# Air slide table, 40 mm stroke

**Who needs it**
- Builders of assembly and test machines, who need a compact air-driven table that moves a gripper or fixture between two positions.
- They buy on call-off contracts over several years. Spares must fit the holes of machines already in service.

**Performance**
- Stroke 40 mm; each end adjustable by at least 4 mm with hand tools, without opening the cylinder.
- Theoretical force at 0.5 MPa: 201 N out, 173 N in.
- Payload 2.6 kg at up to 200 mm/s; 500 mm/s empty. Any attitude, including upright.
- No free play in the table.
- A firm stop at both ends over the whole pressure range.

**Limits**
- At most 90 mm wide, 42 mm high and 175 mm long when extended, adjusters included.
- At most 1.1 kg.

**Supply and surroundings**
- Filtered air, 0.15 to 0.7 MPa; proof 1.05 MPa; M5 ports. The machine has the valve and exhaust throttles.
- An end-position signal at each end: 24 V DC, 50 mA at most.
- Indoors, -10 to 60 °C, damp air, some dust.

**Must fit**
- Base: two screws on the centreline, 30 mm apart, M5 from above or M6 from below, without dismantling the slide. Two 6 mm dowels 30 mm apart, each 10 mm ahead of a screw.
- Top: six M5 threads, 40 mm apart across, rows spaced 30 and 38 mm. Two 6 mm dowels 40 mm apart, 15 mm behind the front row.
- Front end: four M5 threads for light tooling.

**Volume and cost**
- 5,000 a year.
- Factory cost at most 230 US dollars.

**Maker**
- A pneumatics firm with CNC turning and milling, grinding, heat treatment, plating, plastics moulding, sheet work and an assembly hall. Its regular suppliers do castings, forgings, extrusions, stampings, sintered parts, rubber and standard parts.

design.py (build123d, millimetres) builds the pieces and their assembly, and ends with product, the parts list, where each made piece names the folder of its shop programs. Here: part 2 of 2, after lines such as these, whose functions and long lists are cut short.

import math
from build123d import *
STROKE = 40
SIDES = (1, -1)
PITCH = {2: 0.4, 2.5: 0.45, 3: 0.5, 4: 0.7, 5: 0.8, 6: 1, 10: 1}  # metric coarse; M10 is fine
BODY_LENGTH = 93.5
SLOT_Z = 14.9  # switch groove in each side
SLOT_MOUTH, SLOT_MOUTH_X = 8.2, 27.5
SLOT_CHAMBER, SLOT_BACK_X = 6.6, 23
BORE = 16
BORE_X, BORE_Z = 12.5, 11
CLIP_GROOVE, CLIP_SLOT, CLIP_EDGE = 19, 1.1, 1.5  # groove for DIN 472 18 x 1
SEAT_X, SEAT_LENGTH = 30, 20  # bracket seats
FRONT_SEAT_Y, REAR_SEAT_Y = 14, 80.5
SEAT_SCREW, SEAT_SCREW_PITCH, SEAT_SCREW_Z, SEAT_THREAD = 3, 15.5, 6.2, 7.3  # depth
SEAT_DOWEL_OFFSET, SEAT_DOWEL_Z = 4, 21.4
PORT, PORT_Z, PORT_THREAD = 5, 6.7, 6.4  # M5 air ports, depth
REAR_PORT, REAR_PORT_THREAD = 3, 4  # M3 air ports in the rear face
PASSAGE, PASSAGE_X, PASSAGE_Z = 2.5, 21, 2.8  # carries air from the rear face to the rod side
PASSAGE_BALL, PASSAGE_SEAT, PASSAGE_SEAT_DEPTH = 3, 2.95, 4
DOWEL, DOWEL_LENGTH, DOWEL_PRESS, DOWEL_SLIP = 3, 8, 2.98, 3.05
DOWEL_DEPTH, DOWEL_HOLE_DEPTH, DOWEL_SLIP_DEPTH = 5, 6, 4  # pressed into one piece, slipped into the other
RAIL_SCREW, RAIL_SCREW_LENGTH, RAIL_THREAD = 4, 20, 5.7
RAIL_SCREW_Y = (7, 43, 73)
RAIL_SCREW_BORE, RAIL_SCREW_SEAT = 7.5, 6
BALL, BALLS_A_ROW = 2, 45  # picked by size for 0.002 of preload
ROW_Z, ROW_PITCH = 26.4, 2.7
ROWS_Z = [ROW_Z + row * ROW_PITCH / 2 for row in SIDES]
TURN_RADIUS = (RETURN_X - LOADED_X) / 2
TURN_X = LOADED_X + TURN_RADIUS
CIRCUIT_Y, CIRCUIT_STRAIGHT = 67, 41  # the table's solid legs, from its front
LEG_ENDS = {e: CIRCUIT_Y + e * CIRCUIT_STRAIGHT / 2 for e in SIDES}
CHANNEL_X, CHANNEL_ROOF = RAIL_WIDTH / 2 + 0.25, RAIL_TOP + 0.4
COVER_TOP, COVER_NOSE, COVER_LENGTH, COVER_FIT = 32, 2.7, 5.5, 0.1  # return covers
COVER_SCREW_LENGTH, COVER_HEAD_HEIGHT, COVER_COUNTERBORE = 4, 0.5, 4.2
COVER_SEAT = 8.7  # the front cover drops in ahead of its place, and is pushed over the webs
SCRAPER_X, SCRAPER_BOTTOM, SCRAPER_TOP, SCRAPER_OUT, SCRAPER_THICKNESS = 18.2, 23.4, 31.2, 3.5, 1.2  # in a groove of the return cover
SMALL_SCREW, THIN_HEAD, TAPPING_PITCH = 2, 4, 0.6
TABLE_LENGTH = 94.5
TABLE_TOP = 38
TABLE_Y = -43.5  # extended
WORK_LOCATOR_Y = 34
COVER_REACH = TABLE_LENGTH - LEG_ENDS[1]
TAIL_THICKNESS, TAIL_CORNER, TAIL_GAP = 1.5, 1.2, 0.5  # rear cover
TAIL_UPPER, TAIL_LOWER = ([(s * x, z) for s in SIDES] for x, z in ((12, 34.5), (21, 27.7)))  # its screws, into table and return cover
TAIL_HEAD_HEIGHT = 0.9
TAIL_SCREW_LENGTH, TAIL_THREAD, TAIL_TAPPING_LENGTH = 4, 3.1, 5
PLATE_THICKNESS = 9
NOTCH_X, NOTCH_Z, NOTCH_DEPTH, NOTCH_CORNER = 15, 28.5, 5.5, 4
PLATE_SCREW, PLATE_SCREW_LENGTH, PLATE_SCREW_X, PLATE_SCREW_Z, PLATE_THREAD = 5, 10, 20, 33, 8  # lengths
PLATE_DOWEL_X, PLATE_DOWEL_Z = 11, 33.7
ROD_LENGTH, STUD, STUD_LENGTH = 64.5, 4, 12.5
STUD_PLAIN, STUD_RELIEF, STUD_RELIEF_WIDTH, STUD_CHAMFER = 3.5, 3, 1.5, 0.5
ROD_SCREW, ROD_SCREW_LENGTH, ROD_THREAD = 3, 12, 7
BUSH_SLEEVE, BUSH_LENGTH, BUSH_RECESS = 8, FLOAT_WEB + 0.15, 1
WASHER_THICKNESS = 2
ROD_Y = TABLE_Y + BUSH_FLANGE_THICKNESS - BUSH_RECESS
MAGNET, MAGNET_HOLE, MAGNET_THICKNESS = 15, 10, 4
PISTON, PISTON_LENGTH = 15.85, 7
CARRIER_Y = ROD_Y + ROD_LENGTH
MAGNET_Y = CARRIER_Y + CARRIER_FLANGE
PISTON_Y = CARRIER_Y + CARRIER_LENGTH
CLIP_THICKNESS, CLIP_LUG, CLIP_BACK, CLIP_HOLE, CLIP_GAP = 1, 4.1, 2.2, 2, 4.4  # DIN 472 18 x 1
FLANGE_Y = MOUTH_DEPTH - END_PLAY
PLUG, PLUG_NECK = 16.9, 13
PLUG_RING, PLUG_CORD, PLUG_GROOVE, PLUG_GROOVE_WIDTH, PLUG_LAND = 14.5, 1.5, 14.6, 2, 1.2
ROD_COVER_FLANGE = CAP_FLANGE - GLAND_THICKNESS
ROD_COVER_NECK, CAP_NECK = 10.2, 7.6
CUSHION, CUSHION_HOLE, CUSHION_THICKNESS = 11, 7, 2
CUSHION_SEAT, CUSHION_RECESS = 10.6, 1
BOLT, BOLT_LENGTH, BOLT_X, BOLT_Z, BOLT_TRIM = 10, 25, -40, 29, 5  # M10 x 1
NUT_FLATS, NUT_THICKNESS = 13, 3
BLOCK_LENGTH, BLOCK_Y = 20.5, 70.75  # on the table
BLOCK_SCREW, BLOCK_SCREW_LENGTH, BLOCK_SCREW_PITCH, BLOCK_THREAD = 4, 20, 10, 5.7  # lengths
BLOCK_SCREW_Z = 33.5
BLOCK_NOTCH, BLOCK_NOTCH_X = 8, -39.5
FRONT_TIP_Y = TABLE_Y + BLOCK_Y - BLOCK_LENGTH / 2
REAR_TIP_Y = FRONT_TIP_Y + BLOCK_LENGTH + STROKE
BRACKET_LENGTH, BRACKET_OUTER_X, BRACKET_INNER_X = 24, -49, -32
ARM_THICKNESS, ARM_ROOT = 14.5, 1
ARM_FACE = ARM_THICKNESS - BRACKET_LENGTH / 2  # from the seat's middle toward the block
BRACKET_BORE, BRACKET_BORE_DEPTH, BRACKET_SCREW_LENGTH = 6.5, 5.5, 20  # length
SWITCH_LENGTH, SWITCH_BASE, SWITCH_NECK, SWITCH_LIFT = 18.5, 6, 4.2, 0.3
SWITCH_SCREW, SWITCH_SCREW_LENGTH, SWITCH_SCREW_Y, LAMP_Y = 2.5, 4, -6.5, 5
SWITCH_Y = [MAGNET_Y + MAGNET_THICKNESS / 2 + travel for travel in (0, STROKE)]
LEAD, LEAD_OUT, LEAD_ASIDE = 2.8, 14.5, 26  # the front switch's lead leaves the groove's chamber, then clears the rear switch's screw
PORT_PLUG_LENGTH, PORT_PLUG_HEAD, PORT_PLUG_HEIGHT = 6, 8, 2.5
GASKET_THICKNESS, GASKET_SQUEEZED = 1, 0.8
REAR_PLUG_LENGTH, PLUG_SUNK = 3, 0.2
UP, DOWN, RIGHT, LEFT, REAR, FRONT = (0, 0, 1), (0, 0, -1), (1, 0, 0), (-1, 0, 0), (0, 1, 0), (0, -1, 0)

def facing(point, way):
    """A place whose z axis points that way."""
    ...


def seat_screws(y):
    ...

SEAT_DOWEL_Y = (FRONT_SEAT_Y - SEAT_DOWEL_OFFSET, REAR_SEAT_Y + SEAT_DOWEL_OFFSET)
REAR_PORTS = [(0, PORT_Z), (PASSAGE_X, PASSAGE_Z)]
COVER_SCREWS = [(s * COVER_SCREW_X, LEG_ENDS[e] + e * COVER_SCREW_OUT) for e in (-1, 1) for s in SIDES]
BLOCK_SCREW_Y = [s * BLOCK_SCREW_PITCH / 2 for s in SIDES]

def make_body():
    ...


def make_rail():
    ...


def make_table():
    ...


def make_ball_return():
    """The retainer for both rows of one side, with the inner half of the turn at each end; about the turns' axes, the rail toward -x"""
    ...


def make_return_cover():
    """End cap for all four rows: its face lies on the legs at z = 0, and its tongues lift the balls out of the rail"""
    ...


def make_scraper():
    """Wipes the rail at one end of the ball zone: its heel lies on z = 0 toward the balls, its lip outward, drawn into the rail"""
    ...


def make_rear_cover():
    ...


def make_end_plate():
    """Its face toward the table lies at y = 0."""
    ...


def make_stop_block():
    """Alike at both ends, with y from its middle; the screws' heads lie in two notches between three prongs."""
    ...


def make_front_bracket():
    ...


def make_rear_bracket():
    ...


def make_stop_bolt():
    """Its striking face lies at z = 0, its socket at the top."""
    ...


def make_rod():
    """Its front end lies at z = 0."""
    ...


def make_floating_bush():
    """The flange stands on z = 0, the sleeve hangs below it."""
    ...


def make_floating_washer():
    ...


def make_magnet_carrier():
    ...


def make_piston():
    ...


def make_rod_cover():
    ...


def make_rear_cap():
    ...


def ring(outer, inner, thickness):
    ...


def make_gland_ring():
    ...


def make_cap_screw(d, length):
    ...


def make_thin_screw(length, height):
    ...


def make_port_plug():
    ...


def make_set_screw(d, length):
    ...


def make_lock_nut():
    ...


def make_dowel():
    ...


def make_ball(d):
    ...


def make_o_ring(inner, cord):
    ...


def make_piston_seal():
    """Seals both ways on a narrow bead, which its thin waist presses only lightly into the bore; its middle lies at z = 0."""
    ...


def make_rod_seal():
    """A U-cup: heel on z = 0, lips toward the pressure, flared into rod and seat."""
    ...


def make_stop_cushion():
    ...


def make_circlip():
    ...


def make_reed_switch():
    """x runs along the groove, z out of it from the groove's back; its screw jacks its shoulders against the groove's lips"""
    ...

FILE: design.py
def circuit():
    """Ball centres of one row from front to rear: x from the turns' axes away from the rail, y from the legs' middle."""
    turn = math.pi * BALL / (2 * math.asin(BALL / 2 / TURN_RADIUS))  # a turn holds as many balls as this length of straight
    lap = CIRCUIT_STRAIGHT + turn
    centres = []
    for k in range(BALLS_A_ROW):
        half, run = divmod((k + 0.5) * 2 * lap / BALLS_A_ROW, lap)
        angle, s = math.pi * max(run - CIRCUIT_STRAIGHT, 0) / turn, 1 - 2 * half
        centres.append((-s * TURN_RADIUS * math.cos(angle), s * (min(run, CIRCUIT_STRAIGHT) - CIRCUIT_STRAIGHT / 2 + TURN_RADIUS * math.sin(angle))))
    return sorted(centres, key=lambda centre: centre[1])


UPRIGHT = Pos(0, 0, PLATE_THICKNESS - TABLE_Y) * Rot(90, 0, 0)


def at(x=0, y=0, z=0, way=UP):
    return UPRIGHT * facing((x, y, z), way)


def spot(x, y, z):
    return [round(v, 3) for v in at(x, y, z).position]


def heading(x, y, z):
    return [x, -z, y]


def put(names, way, travel=30):
    return {"put": names.split(", ") if isinstance(names, str) else names, "from": heading(*way), "travel": travel}


def copies(name, count):
    return [f"{name}-{k + 1}" for k in range(count)]


def thread(male, d, start, end):
    return {"male": male, "d": d, "pitch": PITCH[d], "from": list(start), "to": list(end)}


if __name__ == "__main__":
    ball, dowel, circlip, scraper = make_ball(BALL), make_dowel(), make_circlip(), make_scraper()
    ball_return, return_cover = make_ball_return(), make_return_cover()
    cover_screw, tail_screw = make_thin_screw(COVER_SCREW_LENGTH, COVER_HEAD_HEIGHT), make_thin_screw(TAIL_SCREW_LENGTH, TAIL_HEAD_HEIGHT)
    tapping_screw = make_thin_screw(TAIL_TAPPING_LENGTH, TAIL_HEAD_HEIGHT)
    rod, bush, washer, carrier, piston = make_rod(), make_floating_bush(), make_floating_washer(), make_magnet_carrier(), make_piston()
    rod_cover, rear_cap, gland_ring, rod_seal = make_rod_cover(), make_rear_cap(), make_gland_ring(), make_rod_seal()
    magnet, cushion = ring(MAGNET, MAGNET_HOLE, MAGNET_THICKNESS), ring(CUSHION, CUSHION_HOLE, CUSHION_THICKNESS)
    piston_seal, cover_ring = make_piston_seal(), make_o_ring(PLUG_RING, PLUG_CORD)
    stop_bolt, stop_cushion, lock_nut, switch = make_stop_bolt(), make_stop_cushion(), make_lock_nut(), make_reed_switch()
    rail_screw, plate_screw = make_cap_screw(RAIL_SCREW, RAIL_SCREW_LENGTH), make_cap_screw(PLATE_SCREW, PLATE_SCREW_LENGTH)
    block_screw = make_cap_screw(BLOCK_SCREW, BLOCK_SCREW_LENGTH)
    rod_screw, bracket_screw = make_cap_screw(ROD_SCREW, ROD_SCREW_LENGTH), make_cap_screw(SEAT_SCREW, BRACKET_SCREW_LENGTH)
    side_plug, gasket = make_port_plug(), ring(PORT_PLUG_HEAD, PORT, GASKET_THICKNESS)
    rear_plug, switch_screw = make_set_screw(REAR_PORT, REAR_PLUG_LENGTH), make_set_screw(SWITCH_SCREW, SWITCH_SCREW_LENGTH)

    def in_bores(y, way=REAR):
        return [at(s * BORE_X, y, BORE_Z, way) for s in SIDES]

    rear_flange = BODY_LENGTH - FLANGE_Y
    ring_offset = PLUG_LAND + PLUG_GROOVE_WIDTH / 2
    tail_y = TABLE_Y + TABLE_LENGTH
    leg_ends = [at(0, TABLE_Y + LEG_ENDS[-1], 0, FRONT), at(0, TABLE_Y + LEG_ENDS[1], 0, REAR) * Rot(0, 0, 180)]
    rows = [(s, z) for s in SIDES for z in ROWS_Z]
    bolts = [at(BOLT_X, FRONT_TIP_Y, BOLT_Z, FRONT), at(BOLT_X, REAR_TIP_Y, BOLT_Z, REAR)]
    nuts = [at(BOLT_X, FRONT_SEAT_Y - BRACKET_LENGTH / 2, BOLT_Z, FRONT), at(BOLT_X, REAR_SEAT_Y + BRACKET_LENGTH / 2, BOLT_Z, REAR)]

    assembly = Compound(children=[
        at() * make_body(),  # Body-1
        at() * make_rail(),  # Rail-1
        *[at(0, y, RAIL_SCREW_SEAT, DOWN) * rail_screw for y in RAIL_SCREW_Y],  # Rail screw
        at(PASSAGE_X, PASSAGE_BALL * 0.7, PASSAGE_Z) * make_ball(PASSAGE_BALL),  # Passage ball-1
        *[at(-SEAT_X, y, PORT_Z, LEFT) * gasket for y in (FRONT_SEAT_Y, REAR_SEAT_Y)],  # Plug gasket
        *[at(-SEAT_X - GASKET_SQUEEZED, y, PORT_Z, LEFT) * side_plug for y in (FRONT_SEAT_Y, REAR_SEAT_Y)],  # Side port plug
        *[at(x, BODY_LENGTH - PLUG_SUNK, z, REAR) * rear_plug for x, z in REAR_PORTS],  # Rear port plug
        *[place * rod_cover for place in in_bores(FLANGE_Y)],  # Rod cover
        *[place * rear_cap for place in in_bores(rear_flange, FRONT)],  # Rear cap
        *[place * cover_ring for place in in_bores(FLANGE_Y - ring_offset) + in_bores(rear_flange + ring_offset)],  # Cover O-ring
        *[place * cushion for place in in_bores(FLANGE_Y + ROD_COVER_NECK - CUSHION_RECESS) + in_bores(rear_flange - CAP_NECK + CUSHION_RECESS, FRONT)],  # Inner cushion
        *[place * rod_seal for place in in_bores(FLANGE_Y - ROD_COVER_FLANGE)],  # Rod seal
        *[place * gland_ring for place in in_bores(CLIP_EDGE + CLIP_THICKNESS)],  # Gland ring
        *[place * circlip for place in in_bores(CLIP_EDGE) + in_bores(BODY_LENGTH - CLIP_EDGE - CLIP_THICKNESS)],  # Circlip
        *[place * rod for place in in_bores(ROD_Y)],  # Rod
        *[place * carrier for place in in_bores(CARRIER_Y)],  # Magnet carrier
        *[place * magnet for place in in_bores(MAGNET_Y)],  # Magnet
        *[place * piston for place in in_bores(PISTON_Y)],  # Piston
        *[place * piston_seal for place in in_bores(PISTON_Y + PISTON_LENGTH / 2)],  # Piston seal
        *[place * bush for place in in_bores(TABLE_Y)],  # Floating bush
        *[place * washer for place in in_bores(TABLE_Y - BUSH_LENGTH, FRONT)],  # Floating washer
        *[place * rod_screw for place in in_bores(TABLE_Y - BUSH_LENGTH - WASHER_THICKNESS, FRONT)],  # Rod screw
        at(0, TABLE_Y) * make_table(),  # Table-1
        *[at(s * (TURN_X + x), TABLE_Y + CIRCUIT_Y + y, z) * ball for x, y in circuit() for s, z in rows],  # Guide ball
        *[at(s * TURN_X, TABLE_Y + CIRCUIT_Y, ROW_Z) * Rot(0, 0, 90 - 90 * s) * ball_return for s in SIDES],  # Ball return
        *[place * return_cover for place in leg_ends],  # Return cover
        *[at(x, TABLE_Y + y, CHANNEL_ROOF + COVER_HEAD_HEIGHT, DOWN) * cover_screw for x, y in COVER_SCREWS],  # Return cover screw
        *[place * Pos(0, 0, SCRAPER_OUT) * scraper for place in leg_ends],  # Scraper
        at(0, tail_y + TAIL_THICKNESS, 0, FRONT) * make_rear_cover(),  # Rear cover-1
        *[at(x, tail_y + TAIL_THICKNESS, z, REAR) * tail_screw for x, z in TAIL_UPPER],  # Rear cover screw
        *[at(x, tail_y + TAIL_THICKNESS, z, REAR) * tapping_screw for x, z in TAIL_LOWER],  # Rear cover tapping screw
        at(0, TABLE_Y) * make_end_plate(),  # End plate-1
        *[at(s * PLATE_SCREW_X, TABLE_Y - PLATE_THICKNESS + NOTCH_DEPTH, PLATE_SCREW_Z, FRONT) * plate_screw for s in SIDES],  # End plate screw
        *[at(s * PLATE_DOWEL_X, TABLE_Y + DOWEL_DEPTH, PLATE_DOWEL_Z, FRONT) * dowel for s in SIDES],  # End plate dowel
        at(0, TABLE_Y + BLOCK_Y) * make_stop_block(),  # Stop block-1
        *[at(BLOCK_NOTCH_X, TABLE_Y + BLOCK_Y + y, BLOCK_SCREW_Z, LEFT) * block_screw for y in BLOCK_SCREW_Y],  # Stop block screw
        at(0, FRONT_SEAT_Y) * make_front_bracket(),  # Front bracket-1
        at(0, REAR_SEAT_Y) * make_rear_bracket(),  # Rear bracket-1
        *[at(-SEAT_X - DOWEL_DEPTH, y, SEAT_DOWEL_Z, RIGHT) * dowel for y in SEAT_DOWEL_Y],  # Bracket dowel
        *[at(BRACKET_OUTER_X + BRACKET_BORE_DEPTH, y, SEAT_SCREW_Z, LEFT) * bracket_screw for y in seat_screws(FRONT_SEAT_Y) + seat_screws(REAR_SEAT_Y)],  # Bracket screw
        *[place * stop_bolt for place in bolts],  # Stop bolt
        *[place * stop_cushion for place in bolts],  # Stop cushion
        *[place * lock_nut for place in nuts],  # Lock nut
        *[at(SLOT_BACK_X, y, SLOT_Z, RIGHT) * switch for y in SWITCH_Y],  # Reed switch
        *[at(SLOT_BACK_X + SWITCH_SCREW_LENGTH, y + SWITCH_SCREW_Y, SLOT_Z, RIGHT) * switch_screw for y in SWITCH_Y],  # Switch screw
    ])

    def ball_steps():
        """The greased balls are fed in from the rear, one to each row at a stroke; the first ones roll on into the front turns."""
        steps = []
        for k, (x, y) in enumerate(circuit()):
            names = [f"Guide ball-{k * len(rows) + n + 1}" for n in range(len(rows))]
            depth = -y - CIRCUIT_STRAIGHT / 2
            if depth <= 0:
                steps.append(put(names, REAR, CIRCUIT_STRAIGHT + 2 * COVER_REACH))
                continue
            angle = math.atan2(depth, abs(x))
            arc = [Vector(math.copysign(math.cos(angle * n / 3), x), -math.sin(angle * n / 3)) * TURN_RADIUS for n in (3, 2, 1, 0)]
            for s, pair in zip(SIDES, (names[:2], names[2:])):
                turn = [heading(round(s * (b - a).X, 3), round((b - a).Y, 3), 0) for a, b in zip(arc, arc[1:])]
                steps.append({"put": pair, "path": [*turn, heading(0, CIRCUIT_STRAIGHT + 2 * COVER_REACH, 0)]})
        return steps

    def cover_steps(n, path):
        """A return cover takes its scraper, goes over the ball returns' webs, and is screwed to the table's roof."""
        return [
            {"group": f"return cover {n}", "steps": [{"put": [f"Return cover-{n}"]}, put(f"Scraper-{n}", DOWN)]},
            {"put": [f"@return cover {n}"], "path": [heading(*move) for move in path]},
            put(f"Return cover screw-{2 * n - 1}, Return cover screw-{2 * n}", DOWN)]

    def bore_steps(n):
        """Putting a piston into its bore, and closing both ends; a sleeve takes the rod seal over the rod's flats."""
        return [
            {"group": f"piston {n}", "steps": [{"put": [f"Rod-{n}"]}, put(f"Magnet carrier-{n}", REAR), put(f"Magnet-{n}", REAR), put(f"Piston-{n}", REAR), put(f"Piston seal-{n}", REAR)]},
            put(f"@piston {n}", FRONT, 50),
            {"group": f"rod cover {n}", "steps": [{"put": [f"Rod cover-{n}"]}, put(f"Cover O-ring-{n}", FRONT), put(f"Rod seal-{n}", FRONT), put(f"Inner cushion-{n}", REAR)]},
            put(f"@rod cover {n}", FRONT, 70), put(f"Gland ring-{n}", FRONT, 60), put(f"Circlip-{n}", FRONT, 60),
            {"group": f"rear cap {n}", "steps": [{"put": [f"Rear cap-{n}"]}, put(f"Cover O-ring-{n + 2}", REAR), put(f"Inner cushion-{n + 2}", FRONT)]},
            put(f"@rear cap {n}", REAR), put(f"Circlip-{n + 2}", REAR)]

    def stopper_steps(n, name, way):
        return [
            {"group": name, "steps": [{"put": [f"{name}-1"]}, put(f"Bracket dowel-{n}", RIGHT)]},
            put(f"@{name}", LEFT), put(f"Bracket screw-{2 * n - 1}, Bracket screw-{2 * n}", LEFT),
            {"group": f"stop bolt {n}", "steps": [{"put": [f"Stop bolt-{n}"]}, put(f"Stop cushion-{n}", (0, -way[1], 0))]},
            put(f"@stop bolt {n}", way, 80), put(f"Lock nut-{n}", way, 70)]

    def trim_joints(n, end, y, outward, first):
        """Set by hand: the nut is run back, the bolt screwed in by up to 5 mm, and the nut locked against the bracket."""
        trim, off = (360 * travel / PITCH[BOLT] for travel in (BOLT_TRIM, BOLT_LENGTH - ARM_THICKNESS))
        shared = {"type": "screw", "at": spot(BOLT_X, y, BOLT_Z), "pitch": PITCH[BOLT], "holds_by": [f"Lock nut-{n}", f"{end.title()} bracket-1"]}
        return [{"name": f"{end} trim", "on": "body", "moves": f"{end} stop bolt", "axis": heading(0, -outward[1], 0), "range": [0, trim], "after": {f"{end} lock": trim, **first}, **shared},
                {"name": f"{end} lock", "on": f"{end} stop bolt", "moves": f"{end} lock nut", "axis": heading(*outward), "range": [0, off], "comes_out": True, **shared}]

    lead_x, lead_y = SLOT_BACK_X + 2, SWITCH_Y[0] + SWITCH_LENGTH / 2
    lead_out_x, lead_out_z = SLOT_MOUTH_X + LEAD / 2 + 0.1, SLOT_Z + (SLOT_MOUTH - LEAD) / 2 - 0.1
    along = heading(*REAR)
    bright, anodised = "stainless steel", "aluminium"

    product = {
        "name": "Air slide table, twin 16 mm bore, 40 mm stroke",
        "yearly": 5000,  # of this bore and stroke
        "pieces": {
            "Body": {"folder": "body", "material": "aluminium 6063-T6", "finish": anodised},
            "Rail": {"folder": "rail", "material": "stainless steel 420", "finish": bright},
            "Table": {"folder": "table", "material": "stainless steel 420", "finish": bright},
            "Ball return": {"folder": "ball_return", "material": "PA6", "finish": "white plastic"},
            "Return cover": {"folder": "return_cover", "material": "acetal (POM)", "finish": "white plastic"},
            "Scraper": {"folder": "scraper", "material": "rubber NBR", "finish": "black rubber"},
            "Rear cover": {"folder": "rear_cover", "material": "stainless steel 304", "finish": bright},
            "End plate": {"folder": "end_plate", "material": "aluminium 6061-T6", "finish": anodised},
            "Rod": {"folder": "rod", "material": "stainless steel 304", "finish": bright,
                    "threads": [thread(True, STUD, (0, 0, ROD_LENGTH + STUD_PLAIN + STUD_RELIEF_WIDTH), (0, 0, ROD_LENGTH + STUD_LENGTH))]},
            "Floating bush": {"folder": "floating_bush", "material": "stainless steel 303", "finish": bright},
            "Floating washer": {"folder": "floating_washer", "material": "stainless steel 303", "finish": bright},
            "Magnet carrier": {"folder": "magnet_carrier", "material": "aluminium 6061-T6", "finish": anodised},
            "Piston": {"folder": "piston", "material": "aluminium 6061-T6", "finish": anodised, "threads": [thread(False, STUD, (0, 0, 0), (0, 0, PISTON_LENGTH))]},
            "Rod cover": {"folder": "rod_cover", "material": "aluminium 6061-T6", "finish": anodised},
            "Rear cap": {"folder": "rear_cap", "material": "aluminium 6061-T6", "finish": anodised},
            "Gland ring": {"folder": "gland_ring", "material": "stainless steel 304", "finish": bright},
            "Stop block": {"folder": "stop_block", "material": "steel C45", "finish": "nickel"},
            "Front bracket": {"folder": "front_bracket", "material": "aluminium 7075-T6", "finish": anodised,
                              "threads": [thread(False, BOLT, (BOLT_X, -BRACKET_LENGTH / 2, BOLT_Z), (BOLT_X, ARM_FACE, BOLT_Z))]},
            "Rear bracket": {"folder": "rear_bracket", "material": "aluminium 7075-T6", "finish": anodised,
                             "threads": [thread(False, BOLT, (BOLT_X, -ARM_FACE, BOLT_Z), (BOLT_X, BRACKET_LENGTH / 2, BOLT_Z))]},
            "Stop bolt": {"folder": "stop_bolt", "material": "steel C45", "finish": "nickel", "threads": [thread(True, BOLT, (0, 0, 0), (0, 0, BOLT_LENGTH))]},
            "Guide ball": {"bought": f"BALL {BALL}", "material": "hardened stainless steel", "finish": bright},
            "Passage ball": {"bought": f"BALL {PASSAGE_BALL}", "finish": bright},
            "Rail screw": {"bought": f"ISO4762 M{RAIL_SCREW}x{RAIL_SCREW_LENGTH}", "finish": "zinc steel"},
            "Stop block screw": {"bought": f"ISO4762 M{BLOCK_SCREW}x{BLOCK_SCREW_LENGTH}", "finish": "zinc steel"},
            "End plate screw": {"bought": f"ISO4762 M{PLATE_SCREW}x{PLATE_SCREW_LENGTH}", "finish": "zinc steel"},
            "Rod screw": {"bought": f"ISO4762 M{ROD_SCREW}x{ROD_SCREW_LENGTH}", "finish": "zinc steel"},
            "Bracket screw": {"bought": f"ISO4762 M{SEAT_SCREW}x{BRACKET_SCREW_LENGTH}", "finish": "zinc steel"},
            "Return cover screw": {"bought": "ultra-low head screw M2 x 4, six-lobe socket, head 4 x 0.5", "material": "stainless steel", "finish": bright, "grams": 0.1,
                                   "threads": [thread(True, SMALL_SCREW, (0, 0, 0), (0, 0, -COVER_SCREW_LENGTH))]},
            "Rear cover screw": {"bought": "low head screw M2 x 4, six-lobe socket, head 4 x 0.9", "material": "stainless steel", "finish": bright, "grams": 0.15,
                                 "threads": [thread(True, SMALL_SCREW, (0, 0, 0), (0, 0, -TAIL_SCREW_LENGTH))]},
            "Rear cover tapping screw": {"bought": "thread-forming screw for plastics 2 x 5, six-lobe socket, low head 4 x 0.9", "material": "stainless steel", "finish": bright, "grams": 0.17,
                                         "threads": [{**thread(True, SMALL_SCREW, (0, 0, 0), (0, 0, -TAIL_TAPPING_LENGTH)), "pitch": -TAPPING_PITCH}]},
            "Switch screw": {"bought": f"ISO4026 M{SWITCH_SCREW}x{SWITCH_SCREW_LENGTH}", "finish": bright},
            "Side port plug": {"bought": "blanking plug M5, hexagon socket, head 8 x 2.5", "material": "brass", "finish": "nickel", "grams": 1.8,
                               "threads": [thread(True, PORT, (0, 0, 0), (0, 0, -PORT_PLUG_LENGTH))]},
            "Plug gasket": {"bought": "sealing washer for M5 ports, nitrile, 8 x 5 x 1", "material": "rubber NBR", "finish": "black rubber", "grams": 0.04},
            "Rear port plug": {"bought": f"ISO4026 M{REAR_PORT}x{REAR_PLUG_LENGTH}", "finish": bright},
            "End plate dowel": {"bought": f"ISO2338 {DOWEL}x{DOWEL_LENGTH}"},
            "Bracket dowel": {"bought": f"ISO2338 {DOWEL}x{DOWEL_LENGTH}"},
            "Lock nut": {"bought": "thin nut M10x1, hexagon 13, 3 thick", "material": "steel", "finish": "nickel", "grams": 1.6,
                         "threads": [thread(False, BOLT, (0, 0, 0), (0, 0, NUT_THICKNESS))]},
            "Circlip": {"bought": "bore circlip DIN 472 18 x 1, groove 19 x 1.1", "material": "spring steel", "finish": "blackened spring steel", "grams": 0.74},
            "Piston seal": {"bought": "pneumatic piston seal 16 x 10 x 2.2, double-acting, low friction, nitrile, 10 bar", "material": "rubber NBR", "finish": "black rubber", "grams": 0.25},
            "Cover O-ring": {"bought": f"ORING {PLUG_RING}x{PLUG_CORD}", "material": "rubber NBR", "finish": "black rubber"},
            "Rod seal": {"bought": "pneumatic rod seal 6 x 10 x 3, nitrile u-cup, 10 bar", "material": "rubber NBR", "finish": "black rubber", "grams": 0.15},
            "Inner cushion": {"bought": "urethane rubber washer 11 x 7 x 2", "material": "urethane rubber", "finish": "#c9a23a rubber", "grams": 0.14},
            "Stop cushion": {"bought": "urethane rubber bumper plug, 90 Shore A, nose 4.5 x 4.2, shank 7 x 4", "material": "urethane rubber", "finish": "#e4e0d0 rubber", "grams": 0.3},
            "Magnet": {"bought": "ring magnet 15 x 10 x 4, magnetised along, plastic-bonded", "material": "bonded ferrite magnet", "finish": "dark grey plastic", "grams": 1.4},
            "Reed switch": {"bought": "reed cylinder switch with lamp, two-wire, 24 V DC 50 mA, straight 3 m lead", "material": "potted resin", "finish": "dark grey plastic", "grams": 1,
                            "threads": [thread(False, SWITCH_SCREW, (SWITCH_SCREW_Y, 0, SWITCH_LIFT), (SWITCH_SCREW_Y, 0, SLOT_MOUTH_X - SLOT_BACK_X))]},
        },
        "bodies": {
            "body": ["Body-1"],
            "table": ["Table-1", "End plate-1", "Stop block-1", "Rear cover-1", *copies("Stop block screw", 2),
                      *copies("Guide ball", len(rows) * BALLS_A_ROW), *copies("Return cover screw", 4),
                      *[copy for name in ("Ball return", "Return cover", "Scraper", "Rear cover screw", "Rear cover tapping screw", "End plate screw", "End plate dowel", "Rod",
                                          "Magnet carrier", "Magnet", "Piston", "Piston seal", "Floating bush", "Floating washer", "Rod screw") for copy in copies(name, 2)]],
            "front stop bolt": ["Stop bolt-1", "Stop cushion-1"],
            "rear stop bolt": ["Stop bolt-2", "Stop cushion-2"],
            "front lock nut": ["Lock nut-1"],
            "rear lock nut": ["Lock nut-2"],
        },
        # Cap screws and cover screws are set with medium thread locker; the rod screws take 0.5 N m, against a spanner on the rod's flats.
        "joins": [
            ["Passage ball-1", "Body-1", "press"],
            *[[name, "Body-1", "glue"] for name in copies("Rear port plug", 2)],  # anaerobic thread sealant, which lets go when warmed
            *[[name, "Body-1", "snap"] for name in copies("Circlip", 4)],
            ["Bracket dowel-1", "Front bracket-1", "press"], ["Bracket dowel-2", "Rear bracket-1", "press"],
            *[join for n in (1, 2) for join in (
                [f"End plate dowel-{n}", "Table-1", "press"], [f"Stop cushion-{n}", f"Stop bolt-{n}", "press"],
                [f"Inner cushion-{n}", f"Rod cover-{n}", "press"], [f"Inner cushion-{n + 2}", f"Rear cap-{n}", "press"],
                [f"Magnet-{n}", f"Magnet carrier-{n}", "glue"], [f"Piston-{n}", f"Rod-{n}", "glue"])],
        ],
        "joints": [
            {"name": "slide", "type": "slide", "on": "body", "moves": "table", "at": spot(0, TABLE_Y + CIRCUIT_Y, ROW_Z), "axis": along, "range": [0, STROKE]},
            *trim_joints(1, "front", FRONT_TIP_Y, FRONT, {"slide": STROKE / 2}),
            *trim_joints(2, "rear", REAR_TIP_Y, REAR, {}),
        ],
        # The gaps at the stops and behind the end plate pinch: the machine's guard covers them.
        "stops": [{"joint": "slide", "at": 0, "between": ["Stop block-1", "Stop bolt-1"]}, {"joint": "slide", "at": STROKE, "between": ["Stop block-1", "Stop bolt-2"]}],
        "bends": [["Stop cushion-1", "Stop block-1"], ["Stop cushion-2", "Stop block-1"]],
        # 402 mm2 out and 346 mm2 in: 201 N and 173 N at 0.5 MPa, 281 N and 242 N at 0.7 MPa; seals and scrapers drag about 20 N.
        # A stop's urethane nose takes 0.066 J: the empty table at 500 mm/s, or the payload at 200 mm/s, its limit on plain stop bolts.
        # The stops bear 0.11 J: the metal then takes 0.044 J, with 850 N at 8 kN/mm, where the guide allows 980 N.
        # The drive's figures are those of the out stroke
        "drives": [{"joint": "slide", "by": ["Body-1", "Piston-1"], "rated": 201, "peak": 281, "speed": 500, "brake": False}],
        "tools": [{"on": "Table-1", "at": spot(0, TABLE_Y + WORK_LOCATOR_Y, TABLE_TOP), "payload_kg": 2.6}],
        # Air: 0.15 to 0.7 MPa from the machine's 5/2 valve and meter-out throttles; the rear M5 port extends, the front one retracts.
        # The machine's stop button drops its dump valve, which vents both air lines; an upright load would then sink onto its stop,
        # so for upright use the machine has a pilot-operated check valve, with a hand bleed, close to the port that holds the load up.
        # 24 V DC, 50 mA at most, from the machine's controller: one input for each reed switch, through its two-core lead
        # (brown plus, blue minus). The 3 m leads lie in the free side's groove and are tied to the machine's frame;
        # they are drawn only as far as the rear face
        "cables": [
            {"d": LEAD, "finish": "dark grey rubber", "through": [
                ["body", spot(lead_x, lead_y, SLOT_Z), along],
                ["body", spot(lead_out_x, lead_y + LEAD_OUT, SLOT_Z), along],
                ["body", spot(lead_out_x, lead_y + LEAD_ASIDE, lead_out_z), along],
                ["body", spot(lead_out_x, BODY_LENGTH, lead_out_z), along]]},
            {"d": LEAD, "finish": "dark grey rubber", "through": [
                ["body", spot(lead_x, SWITCH_Y[1] + SWITCH_LENGTH / 2, SLOT_Z), along],
                ["body", spot(lead_x, BODY_LENGTH, SLOT_Z), along]]},
        ],

        "order": [
            {"put": ["Body-1"]},
            put("Passage ball-1", FRONT), put(copies("Plug gasket", 2), LEFT), put(copies("Side port plug", 2), LEFT), put(copies("Rear port plug", 2), REAR),
            *bore_steps(1), *bore_steps(2),
            put("Rail-1", UP), put(copies("Rail screw", 3), DOWN),
            {"group": "guide", "steps": [
                {"put": ["Table-1"]},
                put(copies("Ball return", 2), DOWN),
                *cover_steps(1, [(0, COVER_REACH - COVER_SEAT + COVER_FIT, 0), (0, 0, -20)]), *ball_steps(), *cover_steps(2, [(0, 20, 0)]),
                put("Rear cover-1", REAR), put(copies("Rear cover screw", 2) + copies("Rear cover tapping screw", 2), REAR), put(copies("End plate dowel", 2), FRONT)]},
            put("@guide", FRONT, 70),
            put(copies("Floating bush", 2), FRONT), put("End plate-1", FRONT), put(copies("End plate screw", 2), FRONT),
            put(copies("Floating washer", 2), FRONT), put(copies("Rod screw", 2), FRONT),
            put("Stop block-1", LEFT), put(copies("Stop block screw", 2), LEFT),
            *stopper_steps(1, "Front bracket", FRONT), *stopper_steps(2, "Rear bracket", REAR),
            put("Reed switch-1", REAR, 90), put("Reed switch-2", REAR, 50), put(copies("Switch screw", 2), RIGHT),
        ],
        "show": [{"move": {"slide": STROKE}, "seconds": 1}, {"move": {"slide": 0}, "seconds": 1}, {"move": {"slide": STROKE}, "seconds": 0.7},
                 {"move": {"slide": 0}, "seconds": 0.7}, {"move": {"slide": STROKE}, "seconds": 1.3}, {"move": {"slide": 0}, "seconds": 1.3}],
        "carries": [{"on": ["Table-1"], "newtons": 39}],
        "stands": False,
        "mounted": ["Body-1"],
        "spec": {
            "grams": 950,  # about 0.8 kg bare and 0.15 kg of stoppers
            "size": [80, 38, 155],
            "volts": 24,
            "work": [{"drive": "slide", "by": "fluid", "out": "slide", "travel": STROKE, "newtons": 173, "rated": 201}],
            "loads": [{"in": "Body-1", "bar": 10.5}, {"joint": "slide", "newtons": 281}],
            "flows": [
                {"of": "air", "bar": 7, "in": spot(SEAT_X - 1, REAR_SEAT_Y, PORT_Z), "out": spot(-BORE_X, PISTON_Y + STROKE / 2, BORE_Z), "bore": 2},
                {"of": "air", "bar": 7, "in": spot(SEAT_X - 1, FRONT_SEAT_Y, PORT_Z), "out": spot(-BORE_X, FRONT_SEAT_Y, BORE_Z + (BORE + PLUG_NECK) / 4), "bore": 1.4}],
        },
    }
